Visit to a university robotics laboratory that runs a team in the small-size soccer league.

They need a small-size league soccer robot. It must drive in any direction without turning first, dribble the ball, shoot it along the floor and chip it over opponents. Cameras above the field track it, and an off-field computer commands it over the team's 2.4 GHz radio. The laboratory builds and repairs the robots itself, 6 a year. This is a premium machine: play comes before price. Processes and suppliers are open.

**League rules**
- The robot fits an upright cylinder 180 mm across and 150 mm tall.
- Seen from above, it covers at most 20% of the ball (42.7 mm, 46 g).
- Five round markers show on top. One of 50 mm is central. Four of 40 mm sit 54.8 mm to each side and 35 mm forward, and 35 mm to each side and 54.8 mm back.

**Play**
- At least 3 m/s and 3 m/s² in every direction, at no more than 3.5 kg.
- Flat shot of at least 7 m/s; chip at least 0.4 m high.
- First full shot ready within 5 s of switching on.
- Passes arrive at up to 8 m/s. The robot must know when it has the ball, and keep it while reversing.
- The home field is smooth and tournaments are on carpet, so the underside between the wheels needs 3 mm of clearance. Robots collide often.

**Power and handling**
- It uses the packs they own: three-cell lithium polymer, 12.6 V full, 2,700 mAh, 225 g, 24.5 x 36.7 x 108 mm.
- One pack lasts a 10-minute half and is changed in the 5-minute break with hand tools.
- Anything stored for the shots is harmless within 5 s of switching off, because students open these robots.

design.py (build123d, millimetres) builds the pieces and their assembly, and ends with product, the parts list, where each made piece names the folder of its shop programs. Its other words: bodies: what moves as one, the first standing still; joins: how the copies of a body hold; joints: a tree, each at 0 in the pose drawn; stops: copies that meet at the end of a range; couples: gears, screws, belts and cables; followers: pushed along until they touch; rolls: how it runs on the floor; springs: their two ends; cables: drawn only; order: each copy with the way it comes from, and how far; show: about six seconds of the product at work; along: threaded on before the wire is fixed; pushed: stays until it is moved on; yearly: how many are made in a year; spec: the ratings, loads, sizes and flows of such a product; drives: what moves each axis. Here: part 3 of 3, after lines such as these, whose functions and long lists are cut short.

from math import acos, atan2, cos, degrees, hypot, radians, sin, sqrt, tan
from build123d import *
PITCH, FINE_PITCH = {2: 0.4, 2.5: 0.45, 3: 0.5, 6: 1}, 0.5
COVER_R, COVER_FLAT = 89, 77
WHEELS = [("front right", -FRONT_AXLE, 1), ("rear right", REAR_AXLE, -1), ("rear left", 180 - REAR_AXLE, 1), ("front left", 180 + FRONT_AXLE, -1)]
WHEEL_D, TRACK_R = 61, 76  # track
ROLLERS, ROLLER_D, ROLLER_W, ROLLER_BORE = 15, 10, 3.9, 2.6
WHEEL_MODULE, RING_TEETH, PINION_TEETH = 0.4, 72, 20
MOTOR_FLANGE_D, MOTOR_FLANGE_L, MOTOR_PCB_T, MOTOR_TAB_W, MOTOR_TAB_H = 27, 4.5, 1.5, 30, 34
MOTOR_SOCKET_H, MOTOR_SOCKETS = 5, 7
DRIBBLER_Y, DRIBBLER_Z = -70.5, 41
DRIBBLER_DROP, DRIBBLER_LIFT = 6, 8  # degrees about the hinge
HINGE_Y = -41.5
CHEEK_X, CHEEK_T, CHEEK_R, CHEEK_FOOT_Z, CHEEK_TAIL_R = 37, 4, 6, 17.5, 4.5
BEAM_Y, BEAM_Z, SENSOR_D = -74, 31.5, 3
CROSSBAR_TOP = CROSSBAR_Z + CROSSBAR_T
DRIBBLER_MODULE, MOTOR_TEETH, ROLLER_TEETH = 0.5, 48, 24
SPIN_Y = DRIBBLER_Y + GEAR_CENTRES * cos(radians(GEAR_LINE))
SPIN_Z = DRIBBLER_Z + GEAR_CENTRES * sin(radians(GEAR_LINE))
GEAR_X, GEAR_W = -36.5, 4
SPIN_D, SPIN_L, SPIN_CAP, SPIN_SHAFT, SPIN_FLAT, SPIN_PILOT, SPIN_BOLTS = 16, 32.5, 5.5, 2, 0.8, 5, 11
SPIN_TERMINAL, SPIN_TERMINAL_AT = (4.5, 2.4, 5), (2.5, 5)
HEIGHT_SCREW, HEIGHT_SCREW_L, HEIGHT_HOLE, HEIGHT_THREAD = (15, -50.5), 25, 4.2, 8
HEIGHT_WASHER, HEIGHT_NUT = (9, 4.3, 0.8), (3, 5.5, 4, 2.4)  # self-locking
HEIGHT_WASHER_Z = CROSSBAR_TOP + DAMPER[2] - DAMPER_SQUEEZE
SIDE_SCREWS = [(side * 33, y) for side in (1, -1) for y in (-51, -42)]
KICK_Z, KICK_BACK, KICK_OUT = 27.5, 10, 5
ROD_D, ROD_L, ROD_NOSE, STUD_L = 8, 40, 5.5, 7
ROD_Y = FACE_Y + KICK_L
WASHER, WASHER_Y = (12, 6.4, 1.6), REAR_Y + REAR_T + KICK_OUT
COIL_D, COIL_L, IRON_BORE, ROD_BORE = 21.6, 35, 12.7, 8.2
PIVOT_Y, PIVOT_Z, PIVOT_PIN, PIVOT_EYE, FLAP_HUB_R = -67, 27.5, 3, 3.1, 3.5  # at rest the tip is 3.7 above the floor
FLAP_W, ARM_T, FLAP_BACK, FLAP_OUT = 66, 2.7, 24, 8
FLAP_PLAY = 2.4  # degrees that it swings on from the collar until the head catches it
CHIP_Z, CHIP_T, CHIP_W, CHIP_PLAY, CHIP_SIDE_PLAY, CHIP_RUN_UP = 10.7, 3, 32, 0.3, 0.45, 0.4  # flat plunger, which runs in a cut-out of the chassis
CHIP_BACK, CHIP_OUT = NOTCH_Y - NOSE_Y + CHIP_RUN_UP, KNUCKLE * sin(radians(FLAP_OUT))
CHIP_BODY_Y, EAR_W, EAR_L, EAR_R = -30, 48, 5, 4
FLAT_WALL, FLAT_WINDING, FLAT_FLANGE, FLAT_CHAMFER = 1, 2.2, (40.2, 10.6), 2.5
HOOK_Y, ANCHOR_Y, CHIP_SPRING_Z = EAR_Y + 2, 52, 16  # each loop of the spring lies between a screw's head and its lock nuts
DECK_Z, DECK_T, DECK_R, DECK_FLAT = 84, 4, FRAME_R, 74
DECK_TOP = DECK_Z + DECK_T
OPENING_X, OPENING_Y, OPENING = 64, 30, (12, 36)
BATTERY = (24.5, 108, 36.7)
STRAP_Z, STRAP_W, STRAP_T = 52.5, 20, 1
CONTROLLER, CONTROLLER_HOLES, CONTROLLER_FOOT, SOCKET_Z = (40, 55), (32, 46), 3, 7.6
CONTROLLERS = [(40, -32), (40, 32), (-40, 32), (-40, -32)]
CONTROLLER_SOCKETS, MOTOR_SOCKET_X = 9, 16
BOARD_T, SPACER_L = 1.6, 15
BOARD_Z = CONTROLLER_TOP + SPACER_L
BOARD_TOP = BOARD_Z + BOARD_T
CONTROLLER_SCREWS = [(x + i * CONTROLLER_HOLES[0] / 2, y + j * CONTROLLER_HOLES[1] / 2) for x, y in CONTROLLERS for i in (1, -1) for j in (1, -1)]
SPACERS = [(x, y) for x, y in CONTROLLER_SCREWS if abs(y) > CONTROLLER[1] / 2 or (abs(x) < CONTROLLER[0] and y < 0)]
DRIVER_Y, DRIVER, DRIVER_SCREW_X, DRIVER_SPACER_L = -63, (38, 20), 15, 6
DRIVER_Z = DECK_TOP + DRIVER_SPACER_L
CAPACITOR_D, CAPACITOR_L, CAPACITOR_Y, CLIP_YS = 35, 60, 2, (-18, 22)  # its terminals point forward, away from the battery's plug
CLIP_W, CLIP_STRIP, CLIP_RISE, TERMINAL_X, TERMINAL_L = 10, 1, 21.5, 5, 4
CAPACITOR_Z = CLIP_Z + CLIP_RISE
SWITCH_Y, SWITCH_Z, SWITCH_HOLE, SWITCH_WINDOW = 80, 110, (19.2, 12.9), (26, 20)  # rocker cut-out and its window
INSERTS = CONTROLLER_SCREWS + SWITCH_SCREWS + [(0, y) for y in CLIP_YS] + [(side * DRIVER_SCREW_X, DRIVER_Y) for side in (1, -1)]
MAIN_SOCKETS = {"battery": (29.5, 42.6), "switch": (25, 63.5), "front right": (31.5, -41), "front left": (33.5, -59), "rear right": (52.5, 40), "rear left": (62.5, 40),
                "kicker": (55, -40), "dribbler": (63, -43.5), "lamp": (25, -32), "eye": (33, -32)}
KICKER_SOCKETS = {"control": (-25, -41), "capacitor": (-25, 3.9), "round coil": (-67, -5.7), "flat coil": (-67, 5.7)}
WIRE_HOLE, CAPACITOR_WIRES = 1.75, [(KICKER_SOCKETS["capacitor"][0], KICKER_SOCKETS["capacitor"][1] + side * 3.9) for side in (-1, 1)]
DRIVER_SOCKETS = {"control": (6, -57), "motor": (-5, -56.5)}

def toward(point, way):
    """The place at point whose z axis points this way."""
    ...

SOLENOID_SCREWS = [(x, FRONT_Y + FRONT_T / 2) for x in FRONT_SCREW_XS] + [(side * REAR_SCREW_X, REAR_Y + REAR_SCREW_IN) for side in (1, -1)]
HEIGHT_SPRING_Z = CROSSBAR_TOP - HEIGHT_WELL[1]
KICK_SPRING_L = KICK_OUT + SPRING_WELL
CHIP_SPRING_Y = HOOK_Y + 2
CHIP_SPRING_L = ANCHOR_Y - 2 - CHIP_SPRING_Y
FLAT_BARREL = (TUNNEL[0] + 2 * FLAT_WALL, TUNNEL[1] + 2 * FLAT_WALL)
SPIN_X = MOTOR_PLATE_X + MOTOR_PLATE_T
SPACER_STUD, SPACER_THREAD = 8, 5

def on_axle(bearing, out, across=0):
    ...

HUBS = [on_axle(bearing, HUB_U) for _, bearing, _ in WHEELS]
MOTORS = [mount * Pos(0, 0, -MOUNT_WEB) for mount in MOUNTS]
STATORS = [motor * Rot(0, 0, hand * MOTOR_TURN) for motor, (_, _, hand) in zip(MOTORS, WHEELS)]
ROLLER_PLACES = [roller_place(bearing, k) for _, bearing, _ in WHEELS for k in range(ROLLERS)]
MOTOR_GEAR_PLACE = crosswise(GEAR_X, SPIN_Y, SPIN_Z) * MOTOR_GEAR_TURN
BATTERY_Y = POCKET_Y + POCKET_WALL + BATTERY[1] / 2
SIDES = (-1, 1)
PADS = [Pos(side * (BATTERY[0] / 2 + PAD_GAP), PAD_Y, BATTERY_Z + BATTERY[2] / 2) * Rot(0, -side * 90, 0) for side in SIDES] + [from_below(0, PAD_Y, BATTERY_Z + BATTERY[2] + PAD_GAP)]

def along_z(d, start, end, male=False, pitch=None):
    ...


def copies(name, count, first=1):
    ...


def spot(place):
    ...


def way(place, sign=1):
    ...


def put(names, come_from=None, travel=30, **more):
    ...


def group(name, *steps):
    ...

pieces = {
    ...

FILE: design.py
    "Kicker coil": {"bought": "enamelled copper wire 0.45 mm under polyimide tape, solenoid coil of 1413 uH for 240 V pulses, with thermal fuse", "material": "copper", "finish": "copper", "grams": 38},
    "Chip coil": {"bought": "enamelled copper wire 0.45 mm under polyimide tape, solenoid coil of 540 uH for 240 V pulses, with thermal fuse", "material": "copper", "finish": "copper", "grams": 30},
    "Barrier LED": {"bought": "red LED 3 mm 2 V 20 mA", "material": "acrylic", "finish": "red plastic", "grams": 0.1},
    "Phototransistor": {"bought": "phototransistor BPW85 3 mm", "material": "acrylic", "finish": "clear", "grams": 0.1},
    "Battery": {"bought": "lithium polymer battery 3S 11.1 V 2700 mAh 25C with protection and thermistor", "material": "PET", "finish": "#26262b plastic", "grams": 225},
    "Battery strap": {"bought": "hook-and-loop strap 20 x 400", "material": "fabric", "finish": "grey fabric", "grams": 6},
    "Wheel controller": {"bought": "brushless servo controller 10 to 24 V 2 A, 6 A peak, with differential input", "material": "FR4", "finish": "#1d3d2a plastic", "grams": 36},
    "Capacitor": {"bought": "electrolytic capacitor 2200 uF 250 V, 35 x 60", "material": "aluminium", "finish": "#1c2a5a plastic", "grams": 90},
    "Capacitor clip": {"bought": "spring clip for 35 mm capacitors", "material": "spring steel", "finish": "zinc steel", "grams": 5, "flexible": True},
    "Radio module": {"bought": "XBee radio module 2.4 GHz 1 mW 3.3 V", "material": "FR4", "finish": "#1f4fa0 plastic", "grams": 4},
    "Board spacer": {"bought": "hexagon spacer M3 x 15, male and female", "material": "brass", "finish": "brass", "grams": 2.9,
                     "threads": [along_z(3, 0, -SPACER_STUD, True), along_z(3, SPACER_L, SPACER_L - SPACER_THREAD)]},
    "Driver spacer": {"bought": "hexagon spacer M3 x 6, male and female", "material": "brass", "finish": "brass", "grams": 1,
                      "threads": [along_z(3, 0, -4, True), along_z(3, DRIVER_SPACER_L, DRIVER_SPACER_L - SPACER_THREAD)]},
    "Height screw": {"bought": "ISO7380 M3x25", "finish": "blackened steel"},
    "Height washer": {"bought": "ISO7089 M4", "finish": "blackened steel"},
    "Tyre": {"bought": "ORING 6.5x2.5", "material": "rubber NBR"},

    **{name: {"bought": size} for size, names in {
        "BEARING 629": ["Wheel bearing inner", "Wheel bearing outer"],
        "BEARING 683": ["Roller bearing inner", "Roller bearing outer"],
        "ISO10642 M3x10": ["Chassis screw"], "ISO10642 M3x8": ["Motor screw", "Gear screw"], "ISO10642 M2.5x10": ["Cheek screw"],
        "ISO10642 M2x10": ["Holder screw"], "ISO10642 M2x6": ["Bar screw", "Face screw"],
        "ISO4762 M3x8": ["Bobbin screw", "Controller screw", "Switch screw"], "ISO7045 M2x8": ["Hook screw"], "ISO7045 M2x6": ["Anchor screw"],
        "ISO7045 M3x8": ["Wheel screw"], "ISO7045 M3x6": ["Board screw", "Driver screw"], "ISO7380 M3x6": ["Clip screw"], "ISO7380 M3x10": ["Pillar screw"], "ISO4026 M2x3": ["Set screw"],
        "ISO2338 2.5x10": ["Roller pin"], "ISO2338 2.5x36": ["Guide pin"], "ISO2338 3x8": ["Pivot pin"], "ISO2338 3x12": ["Hinge pin"], "ISO2338 2x8": ["Bracket dowel"],
        "ISO4032 M2": ["Lock nut"], "ISO10511 M3": ["Height nut"], "ISO7040 M6": ["Tail nut"], "ISO7089 M6": ["Tail washer"],
        "INSERT M3x4": ["Insert"], "SWITCH rocker": ["Main switch"]}.items() for name in names},
}

X, Y, Z = (1, 0, 0), (0, 1, 0), (0, 0, 1)
LEFT, AHEAD, BELOW = (-1, 0, 0), (0, -1, 0), (0, 0, -1)

bodies = {
    "frame": ["Chassis-1"],
    "dribbler frame": ["Left cheek-1", "Right cheek-1", "Crossbar-1", "Motor plate-1", "Motor ring-1", "Dribbler motor-1", "Barrier LED-1", "Phototransistor-1",
                       *copies("Cheek screw", 4), *copies("Holder screw", 4), *copies("Face screw", 2), *copies("Roller bearing outer", 2)],
    "dribbler roller": ["Dribbler shaft-1", "Dribbler sleeve-1", "Roller gear-1", *copies("Roller bearing inner", 2)],
    "dribbler rotor": ["Dribbler rotor-1", "Motor gear-1", "Set screw-1"],
    "height screw": ["Height screw-1", "Height washer-1", "Height nut-1", "Damper-1"],
    "kicker": ["Kicker plate-1", "Kicker bar-1", *copies("Bar screw", 2), "Guide pin-1", "Kicker rod-1", "Kicker core-1", "Kicker tail-1",
               *copies("Tail washer", 2), "Kicker buffer-1", "Tail nut-1"],
    "chip plunger": ["Chip plunger-1", "Hook screw-1", *copies("Lock nut", 2)],
    "chip flap": ["Chip flap-1"],
}
# the front edge of the nut bears the crossbar
HEIGHT_TURN = round(360 * (HINGE_Y - HEIGHT_SCREW[1] + HEIGHT_NUT[1] / 2) * tan(radians(DRIBBLER_DROP)) / PITCH[3], -1)
joints = [
    {"name": "dribbler height", "type": "hinge", "on": "frame", "moves": "dribbler frame", "at": [0, HINGE_Y, DRIBBLER_Z], "axis": LEFT, "range": [-DRIBBLER_DROP - 0.5, DRIBBLER_LIFT]},
    {"name": "height screw", "type": "screw", "on": "frame", "moves": "height screw", "at": [*HEIGHT_SCREW, CROSSBAR_TOP], "axis": Z, "pitch": PITCH[3],
     "range": [-HEIGHT_TURN, 0]},
    {"name": "dribbler", "type": "hinge", "on": "dribbler frame", "moves": "dribbler roller", "at": [0, DRIBBLER_Y, DRIBBLER_Z], "axis": LEFT},
    {"name": "dribbler motor", "type": "hinge", "on": "dribbler frame", "moves": "dribbler rotor", "at": [GEAR_X, SPIN_Y, SPIN_Z], "axis": LEFT},
    {"name": "kick", "type": "slide", "on": "frame", "moves": "kicker", "at": [0, ROD_Y + ROD_L, KICK_Z], "axis": AHEAD, "range": [-KICK_BACK, KICK_OUT]},
    {"name": "chip", "type": "slide", "on": "frame", "moves": "chip plunger", "at": [0, CHIP_BODY_Y, CHIP_Z], "axis": AHEAD, "range": [-CHIP_BACK, CHIP_OUT]},
    {"name": "chip flap", "type": "hinge", "on": "frame", "moves": "chip flap", "at": [0, PIVOT_Y, PIVOT_Z], "axis": LEFT, "range": [-FLAP_BACK, FLAP_OUT + FLAP_PLAY]},
]
couples = [{"follows": "dribbler motor", "drive": "dribbler", "ratio": -ROLLER_TEETH / MOTOR_TEETH, "between": ["Motor gear-1", "Roller gear-1"]}]
drives = [
    {"joint": "dribbler", "by": ["Dribbler motor-1", "Dribbler rotor-1"], "rated": 0.004, "peak": 0.012, "speed": 72000},
    # The solenoids only fire pulses of 3 to 5 ms, at their peak force; "rated" is what the coil could give without a pause
    {"joint": "kick", "by": ["Kicker coil-1", "Kicker core-1"], "rated": 0.6, "peak": 180, "speed": 7100},
    {"joint": "chip", "by": ["Chip coil-1", "Chip plunger-1"], "rated": 0.2, "peak": 120, "speed": 3300},
]
# Glue on bearings and pinions is retaining compound.
joins = [
    ["Kicker coil-1", "Kicker bobbin-1", "linked"], ["Chip coil-1", "Chip bobbin-1", "linked"], ["Guide pin-1", "Kicker plate-1", "press"],
    ["Coil guard-1", "Chip bobbin-1", "glue"], ["Roller gear-1", "Dribbler shaft-1", "press"], ["Dribbler sleeve-1", "Dribbler shaft-1", "glue"],
    ["Barrier LED-1", "Right cheek-1", "glue"], ["Phototransistor-1", "Left cheek-1", "glue"],
    ["Radio module-1", "Main board-1", "solder"],
    ["Battery strap-1", "Deck-1", "tie"],  # closed by hook and loop
    ["Main switch-1", "Switch bracket-1", "snap"],
    *[[name, "Deck-1", "press"] for name in copies("Insert", len(INSERTS))],  # knurled, and melted in with a hot tip
    *[[name, "Deck-1", "glue"] for name in copies("Battery pad", len(PADS))],
    *[[name, "Chip bobbin-1", "glue"] for name in copies("Chip buffer", 2)],
    *[[name, "Capacitor-1", "clamp"] for name in copies("Capacitor clip", 2)],
]
for n, hand in ((1, "Left"), (2, "Right")):
    joins += [*[[f"{pin}-{n}", f"{hand} bracket-1", "press"] for pin in ("Pivot pin", "Hinge pin", "Bracket dowel")], [f"Roller bearing inner-{n}", "Dribbler shaft-1", "glue"]]

drive_units = []
for i, (name, bearing, hand) in enumerate(WHEELS):
    n, unit = i + 1, f"{'A' if hand > 0 else 'B'}-{i // 2 + 1}"
    wheel, motor, out, inward = f"{name} wheel", f"{name} motor", way(HUBS[i]), way(HUBS[i], -1)
    gear_screws, wheel_screws, motor_bolts = (copies(screw, 3, 3 * i + 1) for screw in ("Gear screw", "Wheel screw", "Motor screw"))
    bodies[wheel] = [f"Hub-{n}", f"Ring gear-{n}", f"Wheel cover-{n}", f"Wheel bearing outer-{n}", *gear_screws, *wheel_screws, *copies("Roller pin", ROLLERS, ROLLERS * i + 1)]
    bodies[motor] = [f"Drive rotor-{n}", f"Pinion-{n}"]
    joints += [{"name": wheel, "type": "hinge", "on": "frame", "moves": wheel, "at": spot(on_axle(bearing, TRACK_R)), "axis": out},
               {"name": motor, "type": "hinge", "on": "frame", "moves": motor, "at": spot(MOTORS[i]), "axis": out}]
    couples.append({"follows": motor, "drive": wheel, "ratio": RING_TEETH / PINION_TEETH, "between": [f"Pinion-{n}", f"Ring gear-{n}"]})
    drives.append({"joint": wheel, "by": [f"Drive motor-{n}", f"Drive rotor-{n}"], "rated": 0.175, "peak": 0.5, "speed": 7200})
    joins += [[f"Pinion-{n}", f"Drive rotor-{n}", "glue"], [f"Wheel bearing outer-{n}", f"Hub-{n}", "glue"], [f"Wheel bearing inner-{n}", f"Stub axle-{n}", "glue"]]
    roller_steps = []
    for k in range(ROLLERS * i + 1, ROLLERS * n + 1):
        body, place = f"roller {k}", ROLLER_PLACES[k - 1]
        bodies[body] = [f"Roller-{k}", f"Tyre-{k}"]
        joints.append({"name": body, "type": "hinge", "on": wheel, "moves": body, "at": spot(place), "axis": way(place)})
        roller_steps += [group(body, put(f"Roller-{k}"), put(f"Tyre-{k}", way(place), 6), put(f"Roller pin-{k}", way(place), 10)), put(f"@{body}", out, 15)]
    drive_units += [
        group(f"{name} drive",
              group(motor, put([f"Drive motor-{n}", f"Drive rotor-{n}"]), put(f"Pinion-{n}", out, 8)),
              group(wheel, put(f"Hub-{n}"), put([f"Wheel bearing outer-{n}", f"Wheel bearing inner-{n}"], inward, 12), put(f"Stub axle-{n}", inward, 12),
                    put(f"Ring gear-{n}", inward, 12), put(gear_screws, inward, 12), *roller_steps, put(f"Wheel cover-{n}", out, 10), put(wheel_screws, out, 12)),
              put(f"Motor mount {unit}"), put(f"@{motor}", inward, 20), put(motor_bolts, out, 12), put(f"@{wheel}", out, 15)),
        put(f"@{name} drive", Z, 70), put(copies("Chassis screw", 2, len(SOLENOID_SCREWS + SIDE_SCREWS) + 2 * i + 1), BELOW, 12)]

order = [
    put("Chassis-1"),
    group("hook", put("Hook screw-1"), put("Lock nut-2", BELOW, 10), put("Lock nut-1", BELOW, 10)),
    group("chip solenoid", put("Chip bobbin-1"), put("Chip coil-1", in_place="wound"), put("Coil guard-1", BELOW, 15), put(copies("Chip buffer", 2), Y, 10),
          put("Chip plunger-1", Y, 90), put("@hook", Z, 10)),
    put("@chip solenoid", Z), put(copies("Bobbin screw", 4), Z, 12),
    group("anchor", put("Anchor screw-1"), put("Lock nut-3", BELOW, 10)), put("@anchor", Z, 10), put("Chip spring-1", X, 10),
    put("Chip flap-1", Z, 25),
    group("left bracket", put("Left bracket-1"), put("Bracket dowel-1", BELOW, 10)), group("right bracket", put("Right bracket-1"), put("Bracket dowel-2", BELOW, 10)),
    put("@left bracket", Z, 40), put("@right bracket", Z, 40), put(copies("Chassis screw", len(SIDE_SCREWS), len(SOLENOID_SCREWS) + 1), BELOW, 12),
    put("Pivot pin-1", LEFT, 10), put("Pivot pin-2", X, 10),
    group("kicker plate", put("Kicker plate-1"), put("Kicker bar-1", BELOW, 10), put(copies("Bar screw", 2), BELOW, 10), put("Guide pin-1", Y, 10)),
    group("plunger", put("Kicker core-1"), put("Kicker rod-1", AHEAD, 10), put("Kicker tail-1", Y, 10)),
    group("round solenoid", put("Kicker bobbin-1"), put("Kicker coil-1", in_place="wound"), put("Front bracket-1", AHEAD, 15), put("@plunger", Y, 100),
          put("@kicker plate", AHEAD, 30), put("Rear bracket-1", Y, 55), put("Kicker spring-1", Y, 50), put("Tail washer-1", Y, 30), put("Kicker buffer-1", Y, 30),
          put("Tail washer-2", Y, 10), put("Tail nut-1", Y, 10)),
    put("@round solenoid", Z, 40), put(copies("Chassis screw", len(SOLENOID_SCREWS)), BELOW, 12),
    group("dribbler motor", put("Motor plate-1"), put(["Dribbler motor-1", "Dribbler rotor-1"], X, 25), put(copies("Face screw", 2), LEFT, 10),
          put("Motor gear-1", LEFT, 12), put("Set screw-1", way(MOTOR_GEAR_PLACE * toward((0, 0, 0), X)), 10), put("Motor ring-1", X, 20)),
    group("dribbler roller", put("Dribbler shaft-1"), put("Roller gear-1", LEFT, 15), put("Dribbler sleeve-1", X, 70),
          put(["Roller bearing outer-1", "Roller bearing inner-1"], LEFT, 8), put(["Roller bearing outer-2", "Roller bearing inner-2"], X, 8)),
    group("left cheek", put("Left cheek-1"), put("Phototransistor-1", LEFT, 8)),
    group("right cheek", put("Right cheek-1"), put("Barrier LED-1", X, 8)),
    group("dribbler", put("Crossbar-1"), put("Height spring-1", Z, 10), put("Damper-1", Z, 10), put("Height washer-1", Z, 10), put("Height screw-1", Z, 30), put("Height nut-1", BELOW, 20),
          put("@dribbler motor", Z, 20), put(copies("Holder screw", 4), BELOW, 12), put("@left cheek", LEFT, 10),
          put(copies("Cheek screw", 2), LEFT, 12), put("@dribbler roller", X, 85), put("@right cheek", X, 10), put(copies("Cheek screw", 2, 3), X, 12)),
    put("@dribbler", Z, 50), put("Hinge pin-1", LEFT, 15), put("Hinge pin-2", X, 15),
    *drive_units,
    put(copies("Lower pillar", 4), Z, 70), put(copies("Pillar screw", 4), BELOW, 12),
    group("deck", put("Deck-1"), put(copies("Insert", len(INSERTS)), Z, 8), put(copies("Battery pad", len(PADS)), Y, 120)),
    put("@deck", Z, 50), put(copies("Upper pillar", 4), Z, 15),
    put("Capacitor tray-1", Z, 20), put(copies("Capacitor clip", 2), Z, 20), put(copies("Clip screw", 2), Z, 40), put("Capacitor-1", Z, 40),
    put(copies("Wheel controller", 4), Z, 50), put(copies("Controller screw", len(CONTROLLER_SCREWS) - len(SPACERS)), Z, 20), put(copies("Board spacer", len(SPACERS)), Z, 20),
    put(copies("Driver spacer", 2), Z, 10), put("Dribbler board-1", Z, 40), put(copies("Driver screw", 2), Z, 10),
    group("main board", put("Main board-1"), put("Radio module-1", Z, 10)),
    put("@main board", Z, 30), put("Kicker board-1", Z, 30), put(copies("Board screw", len(SPACERS)), Z, 10),
    put("Switch bracket-1", Z, 40), put(copies("Switch screw", 2), Z, 35), put("Main switch-1", Y, 25),
    put("Battery-1", Y, 130), put("Battery strap-1", in_place="threaded"),
    put("Top plate-1", Z, 10), put(["Team marker-1", *copies("Green marker", 2), *copies("Pink marker", 2)], Z, 10),
    put("Cover-1", Z, 140), put(copies("Top post", 4), Z, 15),
]

PLUG_H, TALL_PLUG_H = 9, 15


def lead(d, colour, *points):
    """Points are (place, way) on the frame, or (body, place, way)."""
    return {"d": d, "finish": f"{colour} plastic", "through": [[p[0] if len(p) == 3 else "frame", list(p[-2]), list(p[-1])] for p in points]}


def rising_from(socket, height=PLUG_H):
    return [((*socket, BOARD_TOP), Z), ((*socket, BOARD_TOP + height), Z)]


def falling_to(socket):
    return [((*socket, BOARD_TOP + PLUG_H), BELOW), ((*socket, BOARD_TOP), BELOW)]


def sideways_into(socket, offset, d):
    """The last run of a lead into a socket that opens toward -x."""
    x, y = socket
    return [((x - 10, y + offset, BOARD_TOP + 3), X), ((x, y + offset, BOARD_TOP + d / 2), X)]


# Rails:
#   12 V, 12 A lasting and 28 A peak: battery (3S, 25C), XT60 plug, 30 A fuse and three transistors on the main board.
#     The main switch holds their gates on, by two leads. It is the stop: it cuts every drive and empties the capacitor.
#     Four wheel controllers, 2 A each and 6 A peak: a 7 A fuse and a 10 A plug each. Kicker board, 2.5 A: 3 A fuse. Dribbler board, 1.5 A: 2 A fuse.
#   5 V, 120 mA: regulator on the main board, for controller and light barrier. 3.3 V, 50 mA: second regulator, for the radio.
#   5 V floating, 25 mA: isolated converter, for the set values.
#   240 V: booster on the kicker board into the capacitor, full in 3 s; pulses of 70 and 95 A to the coils, 12 ms at most. Its terminals are sleeved.
#     A comparator stops the booster at 246 V. When the 12 V goes, a dump resistor takes it under 50 V in 3.5 s, long before the cover is off.
# Loads and sensors:
#   Each wheel motor: its controller, by a ribbon of phases and Hall lines. Its encoder: the same controller, by a second ribbon.
#   Each controller: supply, return, set value, its zero and the brake line from the main board, by a five-way flat cable of 0.5 mm2. Braking is electrical.
#   Dribbler motor: dribbler board, by three leads. Round and flat coil: an IGBT each on the kicker board, by two leads with ferrules in screw terminals.
LOOP_Z, TOP_Z, SOCKET_LEVEL = BOARD_TOP + PLUG_H + 7, BOARD_TOP + TALL_PLUG_H + 7, DECK_TOP + SOCKET_Z
BATTERY_END, LEAD_Z, BEND = BATTERY_Y + BATTERY[1] / 2, STRAP_Z + STRAP_W + 2, 11
SWITCH_TAIL, TERMINAL_Y = SWITCH_Y - 17.1, CAPACITOR_Y - CAPACITOR_L / 2 - TERMINAL_L
INNER_X, DECK_MID = CONTROLLERS[0][0] - CONTROLLER[0] / 2, DECK_Z + DECK_T / 2


def through_rear_notch(x):
    return [((x, BATTERY_END, LEAD_Z), Y), ((x, BATTERY_END + BEND, LEAD_Z + BEND), Z), ((x, BATTERY_END, LEAD_Z + 2 * BEND), AHEAD)]


def wheel_lead(wheel, *points):
    return lead(1.6, "grey", *rising_from(MAIN_SOCKETS[wheel], TALL_PLUG_H), *points)


cables = [
    lead(3, "red", *through_rear_notch(2.3), ((4, 52, 104), (0.4, -0.8, 0.7)), *sideways_into(MAIN_SOCKETS["battery"], 3.6, 3)),
    lead(3, "black", *through_rear_notch(-2.3), ((-1, 48, 104), (0.4, -0.9, 0.6)), *sideways_into(MAIN_SOCKETS["battery"], -3.6, 3)),
    lead(1.8, "red", ((-TERMINAL_X, TERMINAL_Y, CAPACITOR_Z), AHEAD), ((-10, -40, 118), (-0.6, 0, 0.8)), ((-16, -32, 125), Y), ((-22, -8, 125.5), (-0.3, 1, 0)),
         *falling_to(CAPACITOR_WIRES[0])),
    lead(1.8, "black", ((TERMINAL_X, TERMINAL_Y, CAPACITOR_Z), AHEAD), ((-3, -42, 119), (-0.7, 0, 0.7)), ((-13, -31, 127), (-0.2, 1, 0)), ((-21, -2, 127), (-0.3, 1, 0)),
         *falling_to(CAPACITOR_WIRES[1])),
    wheel_lead("front right", ((23, -41, TOP_Z), LEFT), ((13, -40, 121), BELOW), ((12.5, -37, 104), BELOW), ((INNER_X, -35, SOCKET_LEVEL), X)),
    wheel_lead("front left", ((26, -56, TOP_Z), (-1, 0.4, 0)), ((10, -48, 116), (-0.4, 0.3, -1)), ((-1, -38.5, 98), (-1, 0.3, -0.4)), ((-INNER_X, -35, SOCKET_LEVEL), LEFT)),
    wheel_lead("rear right", ((45, 43, TOP_Z), (-1, 0.4, 0)), ((24, 52, TOP_Z), (-1, 0.3, 0)), ((15, 54, 112), BELOW), ((12, 44, 97), (0, -1, -0.3)),
               ((INNER_X, 36, SOCKET_LEVEL), X)),
    wheel_lead("rear left", ((56, 45, TOP_Z), (-1, 0.7, 0)), ((8, 55, TOP_Z), LEFT), ((-10, 54, 112), BELOW), ((-12, 44, 97), (0, -1, -0.3)),
               ((-INNER_X, 36, SOCKET_LEVEL), LEFT)),
    lead(1.6, "grey", *rising_from(MAIN_SOCKETS["kicker"]), ((49, -46, LOOP_Z + 1), (-1, -0.6, 0)), ((20, -47.5, LOOP_Z + 3), LEFT), ((-17, -45, LOOP_Z + 1), (-1, 0.3, 0)),
         *falling_to(KICKER_SOCKETS["control"])),
    lead(1.4, "grey", *rising_from(MAIN_SOCKETS["dribbler"]), ((57, -49, LOOP_Z), (-1, -1, 0)), ((42, -65, LOOP_Z), (-0.6, -1, 0)), ((33, -71, LOOP_Z), LEFT),
         ((14, -61, LOOP_Z - 1), (-1, 0.6, -0.2)), ((*DRIVER_SOCKETS["control"], 112), BELOW), ((*DRIVER_SOCKETS["control"], DRIVER_Z + BOARD_T), BELOW)),
]
for k in SIDES:  # both leads of the main switch, of the coils and of the light barrier
    x, y = MAIN_SOCKETS["switch"]
    cables.append(lead(1, "red", *rising_from((x + k, y)), ((x + k - 6, y - 1, LOOP_Z + k), (-1, -0.3, 0)), ((5 + 3.5 * k, 55, 117), (-0.4, 0, -1)),
                       ((3.5 * k, SWITCH_TAIL, SWITCH_Z), Y)))
    lamp, eye = ((x, y + k) for x, y in (MAIN_SOCKETS["lamp"], MAIN_SOCKETS["eye"]))
    cables += [
        lead(1.4, "orange", ((-COIL_D / 2, -15 + 1.5 * k, KICK_Z), LEFT), ((-22 + k, -8 + k, 42), Z), ((-44, -2.5 + k, 71), LEFT), ((-67, -1 + k, 73), LEFT), ((-76.5, k, DECK_Z), Z),
             ((-76.5, k, DECK_TOP + 1), Z), ((-84, -5 + 2 * k, BOARD_Z - 2.5), Z), *sideways_into(KICKER_SOCKETS["round coil"], 2.5 * k, 1.4)),
        lead(1.4, "yellow", ((-15, -16 + k, CHIP_Z + FLAT_BARREL[1] / 2 + FLAT_WINDING), (-0.5, 0, 1)), ((-27, -11 + k, 35), (0, 0.4, 1)), ((-27, 1 + k, 55), Z),
             ((-44, 2 + k, 75), LEFT), ((-63, k, 76), LEFT),
             ((-72, k, DECK_Z), Z), ((-72.5, k, DECK_TOP + 1), (-0.3, 0, 1)), ((-84, 5 + 2 * k, BOARD_Z - 2.5), Z), *sideways_into(KICKER_SOCKETS["flat coil"], 2.5 * k, 1.4)),
        lead(0.7, "black", ("dribbler frame", (CHEEK_X + CHEEK_T + 1.5, BEAM_Y + k, BEAM_Z), (0, 0.6, 1)), ("dribbler frame", (42.3, -66.5 + k / 2, 48), (0, 0.6, 1)),
             ((26, -46 + k / 2, 72), (-1, 0.1, 0.5)), ((10, -44 + k / 2, DECK_Z - 1), Z), ((10, -44 + k / 2, DECK_TOP + 1), Z), ((9, -39 + k / 2, 106), (0, 0.5, 1)),
             ((15, -34 + k / 2, 118), (0.4, 0.4, 1)), ((20, -32 + k / 2, LOOP_Z - 2), X), *falling_to(lamp)),
        lead(0.7, "white", ("dribbler frame", (-CHEEK_X - CHEEK_T - 1.5, BEAM_Y + k, BEAM_Z), (0, 0.6, 1)), ("dribbler frame", (-42.3, -66.5 + k / 2, 48), (0, 0.6, 1)),
             ((-39, -47 + k / 2, 66), (0.5, 0.6, 0.6)), ((-20, -44.5 + k / 2, 74), (1, 0, 0.3)), ((-9, -44 + k / 2, DECK_Z - 1), Z), ((-9, -44 + k / 2, DECK_TOP + 1), Z),
             ((0, -43.5 + k / 2, 106), (0.6, 0, 1)), ((10, -33 + k / 2, 123), (1, 0.6, 0.6)), ((26, -30 + k / 2, LOOP_Z + 0.5), X), *falling_to(eye))]
for k in (-1, 0, 1):  # the dribbler motor's three leads
    x, y = DRIVER_SOCKETS["motor"][0] + 2 * k, DRIVER_SOCKETS["motor"][1]
    terminal = (SPIN_X + SPIN_L + SPIN_CAP + 2.2, SPIN_Y + SPIN_TERMINAL_AT[0] + 1.2 * k, SPIN_Z + SPIN_TERMINAL_AT[1] - SPIN_TERMINAL[1] / 2)
    cables.append(lead(0.8, "white", ("dribbler frame", terminal, (0.3, 0, -1)),
                       ("dribbler frame", (19.5 + k, SPIN_Y + 3, 56), (0, 0.2, -1)), ("dribbler frame", (20.5 + k, SPIN_Y + 7, 52.5), Y), ("dribbler frame", (20.5 + k, SPIN_Y + 11, 57), Z),
                       ((3 + 1.5 * k, -47, DECK_Z - 1), Z), ((3 + 1.5 * k, -47, DECK_TOP + 1), Z), ((x + 1, -46.5, 103), Z), ((x, -51.5, 108), AHEAD), ((x, y, 103), BELOW),
                       ((x, y, DRIVER_Z + BOARD_T), BELOW)))
for place, (x, y) in zip(STATORS, CONTROLLERS):
    side = 1 if x > 0 else -1
    sockets = sorted((spot(place * Pos(k * MOTOR_SOCKETS, MOTOR_TAB_H, -MOTOR_FLANGE_L - MOTOR_PCB_T - MOTOR_SOCKET_H / 2)) for k in SIDES), key=lambda p: p[1])
    for k, socket, colour in zip(SIDES, sockets, ("grey", "white")):
        crossing = (side * OPENING_X, y + k * CONTROLLER_SOCKETS + (3 if y < 0 else -3), DECK_MID)
        cables.append(lead(1.2, colour, (socket, way(place * Rot(-90, 0, 0))), (crossing, Z), ((x + side * MOTOR_SOCKET_X, y + k * CONTROLLER_SOCKETS, SOCKET_LEVEL), (-side, 0, 0))))

product = {
    "name": "Small-size league soccer robot",
    "yearly": 6,
    "pieces": pieces,
    "bodies": bodies,
    "joins": joins,
    "joints": joints,
    "couples": couples,
    "drives": drives,
    "followers": [{"joint": "chip flap", "between": ["Chip flap-1", "Chip plunger-1"], "pushed": True},  # out by the collar, back by the head
                  {"joint": "dribbler height", "between": ["Crossbar-1", "Height nut-1"], "toward": -1}],
    "stops": [{"joint": "kick", "at": -KICK_BACK, "between": ["Kicker plate-1", "Front bracket-1"]},
              {"joint": "kick", "at": KICK_OUT, "between": ["Tail washer-1", "Rear bracket-1"]},  # the buffer behind the washer then gives, and the plunger runs on
              {"joint": "chip", "at": -CHIP_BACK, "between": ["Chip plunger-1", "Chassis-1"]},
              {"joint": "chip", "at": CHIP_OUT, "between": ["Chip plunger-1", "Chip buffer-1"]},  # both buffers then give by up to 3 mm
              {"joint": "chip flap", "at": -FLAP_BACK, "between": ["Chip flap-1", "Chassis-1"]}],
    "springs": [{"copy": "Kicker spring-1", "from": ["frame", [0, WASHER_Y - KICK_SPRING_L, KICK_Z]], "to": ["kicker", [0, WASHER_Y, KICK_Z]]},
                {"copy": "Chip spring-1", "from": ["chip plunger", [0, CHIP_SPRING_Y, CHIP_SPRING_Z]], "to": ["frame", [0, CHIP_SPRING_Y + CHIP_SPRING_L, CHIP_SPRING_Z]]},
                {"copy": "Height spring-1", "from": ["dribbler frame", [*HEIGHT_SCREW, HEIGHT_SPRING_Z]], "to": ["height screw", [*HEIGHT_SCREW, HEIGHT_WASHER_Z]]}],
    "rolls": {"along": AHEAD, "wheels": [[f"{name} wheel", *copies("Tyre", ROLLERS, ROLLERS * i + 1)] for i, (name, _, _) in enumerate(WHEELS)]},
    "cables": cables,
    "order": order,
    "show": [{"move": {"kick": -KICK_BACK, "chip": -CHIP_BACK, "height screw": -HEIGHT_TURN}, "seconds": 1, "steady": True},
             {"move": {"roll": 200, "dribbler": 2160}, "seconds": 2.5},
             {"move": {"kick": KICK_OUT}, "seconds": 0.3}, {"move": {"kick": -KICK_BACK}, "seconds": 0.6},
             {"move": {"chip": CHIP_OUT}, "seconds": 1.2, "steady": True}, {"move": {"chip": -CHIP_BACK}, "seconds": 1.2, "steady": True}],
    "spec": {"size": [2 * COVER_R, None, 145], "grams": 3150, "volts": 12.6},
}
